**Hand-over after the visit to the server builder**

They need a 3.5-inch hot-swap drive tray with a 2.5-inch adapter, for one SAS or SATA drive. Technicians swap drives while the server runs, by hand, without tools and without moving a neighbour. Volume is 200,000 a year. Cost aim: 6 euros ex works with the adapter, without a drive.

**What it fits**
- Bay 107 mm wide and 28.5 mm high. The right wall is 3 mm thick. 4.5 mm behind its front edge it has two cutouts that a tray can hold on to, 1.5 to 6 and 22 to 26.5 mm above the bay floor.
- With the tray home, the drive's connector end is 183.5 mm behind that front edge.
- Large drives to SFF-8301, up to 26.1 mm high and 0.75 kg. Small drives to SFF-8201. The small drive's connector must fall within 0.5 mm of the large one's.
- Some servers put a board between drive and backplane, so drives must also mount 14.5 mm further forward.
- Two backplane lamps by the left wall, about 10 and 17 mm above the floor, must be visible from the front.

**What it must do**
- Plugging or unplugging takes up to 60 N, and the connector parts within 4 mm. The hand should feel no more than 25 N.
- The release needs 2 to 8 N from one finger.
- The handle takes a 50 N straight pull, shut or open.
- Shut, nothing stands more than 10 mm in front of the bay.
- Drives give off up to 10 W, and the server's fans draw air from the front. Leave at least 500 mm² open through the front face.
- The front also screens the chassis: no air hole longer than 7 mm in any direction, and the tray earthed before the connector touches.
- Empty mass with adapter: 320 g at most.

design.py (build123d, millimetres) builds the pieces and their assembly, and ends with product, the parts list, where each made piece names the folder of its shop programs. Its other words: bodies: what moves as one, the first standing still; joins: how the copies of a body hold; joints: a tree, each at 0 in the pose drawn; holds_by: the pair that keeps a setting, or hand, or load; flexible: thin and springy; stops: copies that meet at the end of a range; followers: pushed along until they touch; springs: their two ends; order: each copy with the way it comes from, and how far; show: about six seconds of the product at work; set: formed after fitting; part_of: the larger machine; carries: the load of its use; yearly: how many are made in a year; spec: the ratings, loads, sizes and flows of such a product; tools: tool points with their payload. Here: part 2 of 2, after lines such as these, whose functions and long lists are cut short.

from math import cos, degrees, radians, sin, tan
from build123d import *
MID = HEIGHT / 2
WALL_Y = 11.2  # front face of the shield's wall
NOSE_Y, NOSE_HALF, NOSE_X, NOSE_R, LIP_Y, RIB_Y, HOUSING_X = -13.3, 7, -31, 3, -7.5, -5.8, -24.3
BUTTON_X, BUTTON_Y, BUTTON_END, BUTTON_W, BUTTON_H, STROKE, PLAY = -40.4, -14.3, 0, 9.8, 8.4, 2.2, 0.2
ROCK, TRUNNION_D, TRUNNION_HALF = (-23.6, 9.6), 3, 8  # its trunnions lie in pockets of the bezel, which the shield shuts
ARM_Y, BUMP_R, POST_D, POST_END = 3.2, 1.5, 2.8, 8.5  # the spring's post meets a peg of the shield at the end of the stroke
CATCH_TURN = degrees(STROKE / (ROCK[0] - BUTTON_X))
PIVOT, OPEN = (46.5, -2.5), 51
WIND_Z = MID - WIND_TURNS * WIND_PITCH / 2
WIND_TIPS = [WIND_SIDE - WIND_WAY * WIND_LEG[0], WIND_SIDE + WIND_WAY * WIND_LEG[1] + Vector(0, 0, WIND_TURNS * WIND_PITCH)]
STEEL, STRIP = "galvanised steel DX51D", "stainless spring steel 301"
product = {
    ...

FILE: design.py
    "pieces": {
        "Shield": {"folder": "shield", "material": STEEL, "finish": "zinc steel", "set": True},
        "Left rail": {"folder": "left_rail", "material": STEEL, "finish": "zinc steel"},
        "Right rail": {"folder": "right_rail", "material": STEEL, "finish": "zinc steel"},
        "Floor": {"folder": "floor", "material": "steel DC01", "finish": "black paint", "set": True},
        "Top finger strip": {"folder": "top_fingers", "material": STRIP, "finish": "stainless steel", "flexible": True},
        "Side finger strip": {"folder": "side_fingers", "material": STRIP, "finish": "stainless steel", "flexible": True},
        "Light pipe": {"folder": "light_pipe", "material": "PC", "finish": "clear", "set": True},
        "Bezel": {"folder": "bezel", "material": "PC-ABS V0", "finish": "black plastic"},
        "Button": {"folder": "button", "material": "PC-ABS V0", "finish": "#3a3a3e plastic"},
        "Catch": {"folder": "catch", "material": "acetal (POM)", "finish": "#3a3a3e plastic"},
        "Catch spring": {"folder": "catch_spring", "material": "stainless steel 304", "finish": "stainless steel"},
        "Lever": {"folder": "lever", "material": "zinc", "finish": "#857c80 paint"},
        "Pivot pin": {"folder": "pivot_pin", "material": "cold-heading steel C10C", "finish": "zinc steel", "set": True},
        "Lever spring": {"folder": "lever_spring", "material": STRIP, "finish": "stainless steel"},
        "Adapter": {"folder": "adapter", "material": STEEL, "finish": "zinc steel"},
        "Adapter label": {"folder": "adapter_label", "material": "PET", "finish": "white plastic"},
        "Rail label": {"folder": "rail_label", "material": "PET", "finish": "white plastic"},
        "Bezel screw": {"bought": "TAPPING 2.9x9.5", "finish": "zinc steel"},
        "Adapter screw, thread lock": {"bought": "ISO10642 M3x5", "finish": "zinc steel"},
    },
    "bodies": {"frame": ["Shield-1"], "lever": ["Lever-1", "Pivot pin-1"], "button": ["Button-1"], "catch": ["Catch-1"]},
    "joins": [
        ["Left rail-1", "Shield-1", "weld"], ["Right rail-1", "Shield-1", "weld"],  # two spot welds through each plate
        ["Floor-1", "Left rail-1", "stake"], ["Floor-1", "Right rail-1", "stake"],  # flared collars
        ["Top finger strip-1", "Shield-1", "stake"], ["Side finger strip-1", "Shield-1", "stake"],  # pegs of the shield, peened over the foil
        ["Light pipe-1", "Left rail-1", "stake"], ["Pivot pin-1", "Lever-1", "stake"],
        ["Adapter label-1", "Adapter-1", "glue"], ["Rail label-1", "Right rail-1", "glue"],
    ],
    "joints": [
        {"name": "button", "type": "slide", "on": "frame", "moves": "button", "at": [BUTTON_X, NOSE_Y, MID], "axis": [0, 1, 0], "range": [0, STROKE]},
        {"name": "catch", "type": "hinge", "on": "frame", "moves": "catch", "at": [*ROCK, MID], "axis": [0, 0, -1], "range": [0, CATCH_TURN]},
        {"name": "lever", "type": "hinge", "on": "frame", "moves": "lever", "at": [*PIVOT, MID], "axis": [0, 0, -1], "range": [0, OPEN], "holds_by": ["Catch-1", "Lever-1"]},  # 0 is open; the catch holds it shut, its spring open
    ],
    "stops": [
        {"joint": "lever", "at": 0, "between": ["Lever-1", "Bezel-1"]}, {"joint": "lever", "at": OPEN, "between": ["Lever-1", "Bezel-1"]},
        {"joint": "button", "at": 0, "between": ["Button-1", "Bezel-1"]}, {"joint": "button", "at": STROKE, "between": ["Button-1", "Catch-1"]},
    ],
    "followers": [{"joint": "catch", "between": ["Catch-1", "Button-1", "Lever-1"], "toward": -1}],
    "springs": [
        {"copy": "Catch spring-1", "from": ["frame", [BUTTON_X, WALL_Y, MID]], "to": ["catch", [BUTTON_X, ARM_Y, MID]]},
        {"copy": "Lever spring-1", "from": ["frame", WIND_TIPS[0] + (*PIVOT, WIND_Z)], "to": ["lever", WIND_TIPS[1] + (*PIVOT, WIND_Z)]},
    ],
    "carries": [{"on": ["Left rail-1", "Right rail-1"], "newtons": 7.5}],  # the heaviest drive
    "order": [
        {"put": ["Shield-1"]},
        {"put": ["Left rail-1", "Right rail-1"], "from": [0, 1, 0], "travel": 20},
        {"put": ["Floor-1"], "from": [0, 0, 1], "travel": 30},
        {"put": ["Top finger strip-1"], "path": [[0, 0.5, 0], [0, 0, 10]]},
        {"put": ["Side finger strip-1"], "from": [1, 0, 0], "travel": 10},
        {"put": ["Light pipe-1"], "path": [[1.6, 0, 0], [0, 30, 0], [5, 0, 0], [0, 0, 25]]},
        {"group": "front", "steps": [
            {"put": ["Bezel-1"]},
            {"put": ["Button-1"], "from": [0, 1, 0], "travel": 30},
            {"put": ["Catch-1"], "from": [0, 1, 0], "travel": 30},
            {"put": ["Catch spring-1"], "from": [0, 1, 0], "travel": 15},  # dropped on its post; the shield presses it as the bezel is screwed on
            {"put": ["Lever spring-1"], "from": [0, -1, 0], "travel": 20},
            {"put": ["Lever-1"], "from": [0, -1, 0], "travel": 25},
            {"put": ["Pivot pin-1"], "from": [0, 0, 1], "travel": 30}]},
        {"put": ["@front"], "from": [0, -1, 0], "travel": 35},
        {"put": ["Bezel screw-1", "Bezel screw-2"], "from": [0, 1, 0], "travel": 12},
        {"put": ["Adapter-1"], "from": [0, 0, 1], "travel": 30},
        {"put": ["Adapter screw, thread lock-1"], "from": [1, 0, 0], "travel": 10},
        {"put": ["Adapter screw, thread lock-2", "Adapter screw, thread lock-3"], "from": [-1, 0, 0], "travel": 10},
        {"put": ["Adapter label-1"], "from": [0, 0, 1], "travel": 10},
        {"put": ["Rail label-1"], "from": [1, 0, 0], "travel": 10},
    ],
    "show": [
        {"move": {"lever": OPEN}, "seconds": 2.2},
        {"move": {"button": STROKE}, "seconds": 1.2},
        {"move": {"lever": 0}, "seconds": 1.6},
        {"move": {"button": 0}, "seconds": 1},
    ],
    "spec": {
        "mates": [["Floor-1", "drive 3.5 bay"], ["Adapter-1", "drive 2.5 bay"]],  # the large drive takes the adapter's place
        "swap": {"pull": [0, -1, 0], "grip": "Lever-1", "release": "button", "tools": False},
        "work": [{"drive": "button", "by": "finger", "out": "catch", "travel": CATCH_TURN}],
        "loads": [{"joint": "lever", "newtons": 50}],  # a firm hand
        "air": {"in": [0, -1, 0], "watts": 10, "rise": 15},  # the drive's heat, and the server's fans
    },
}
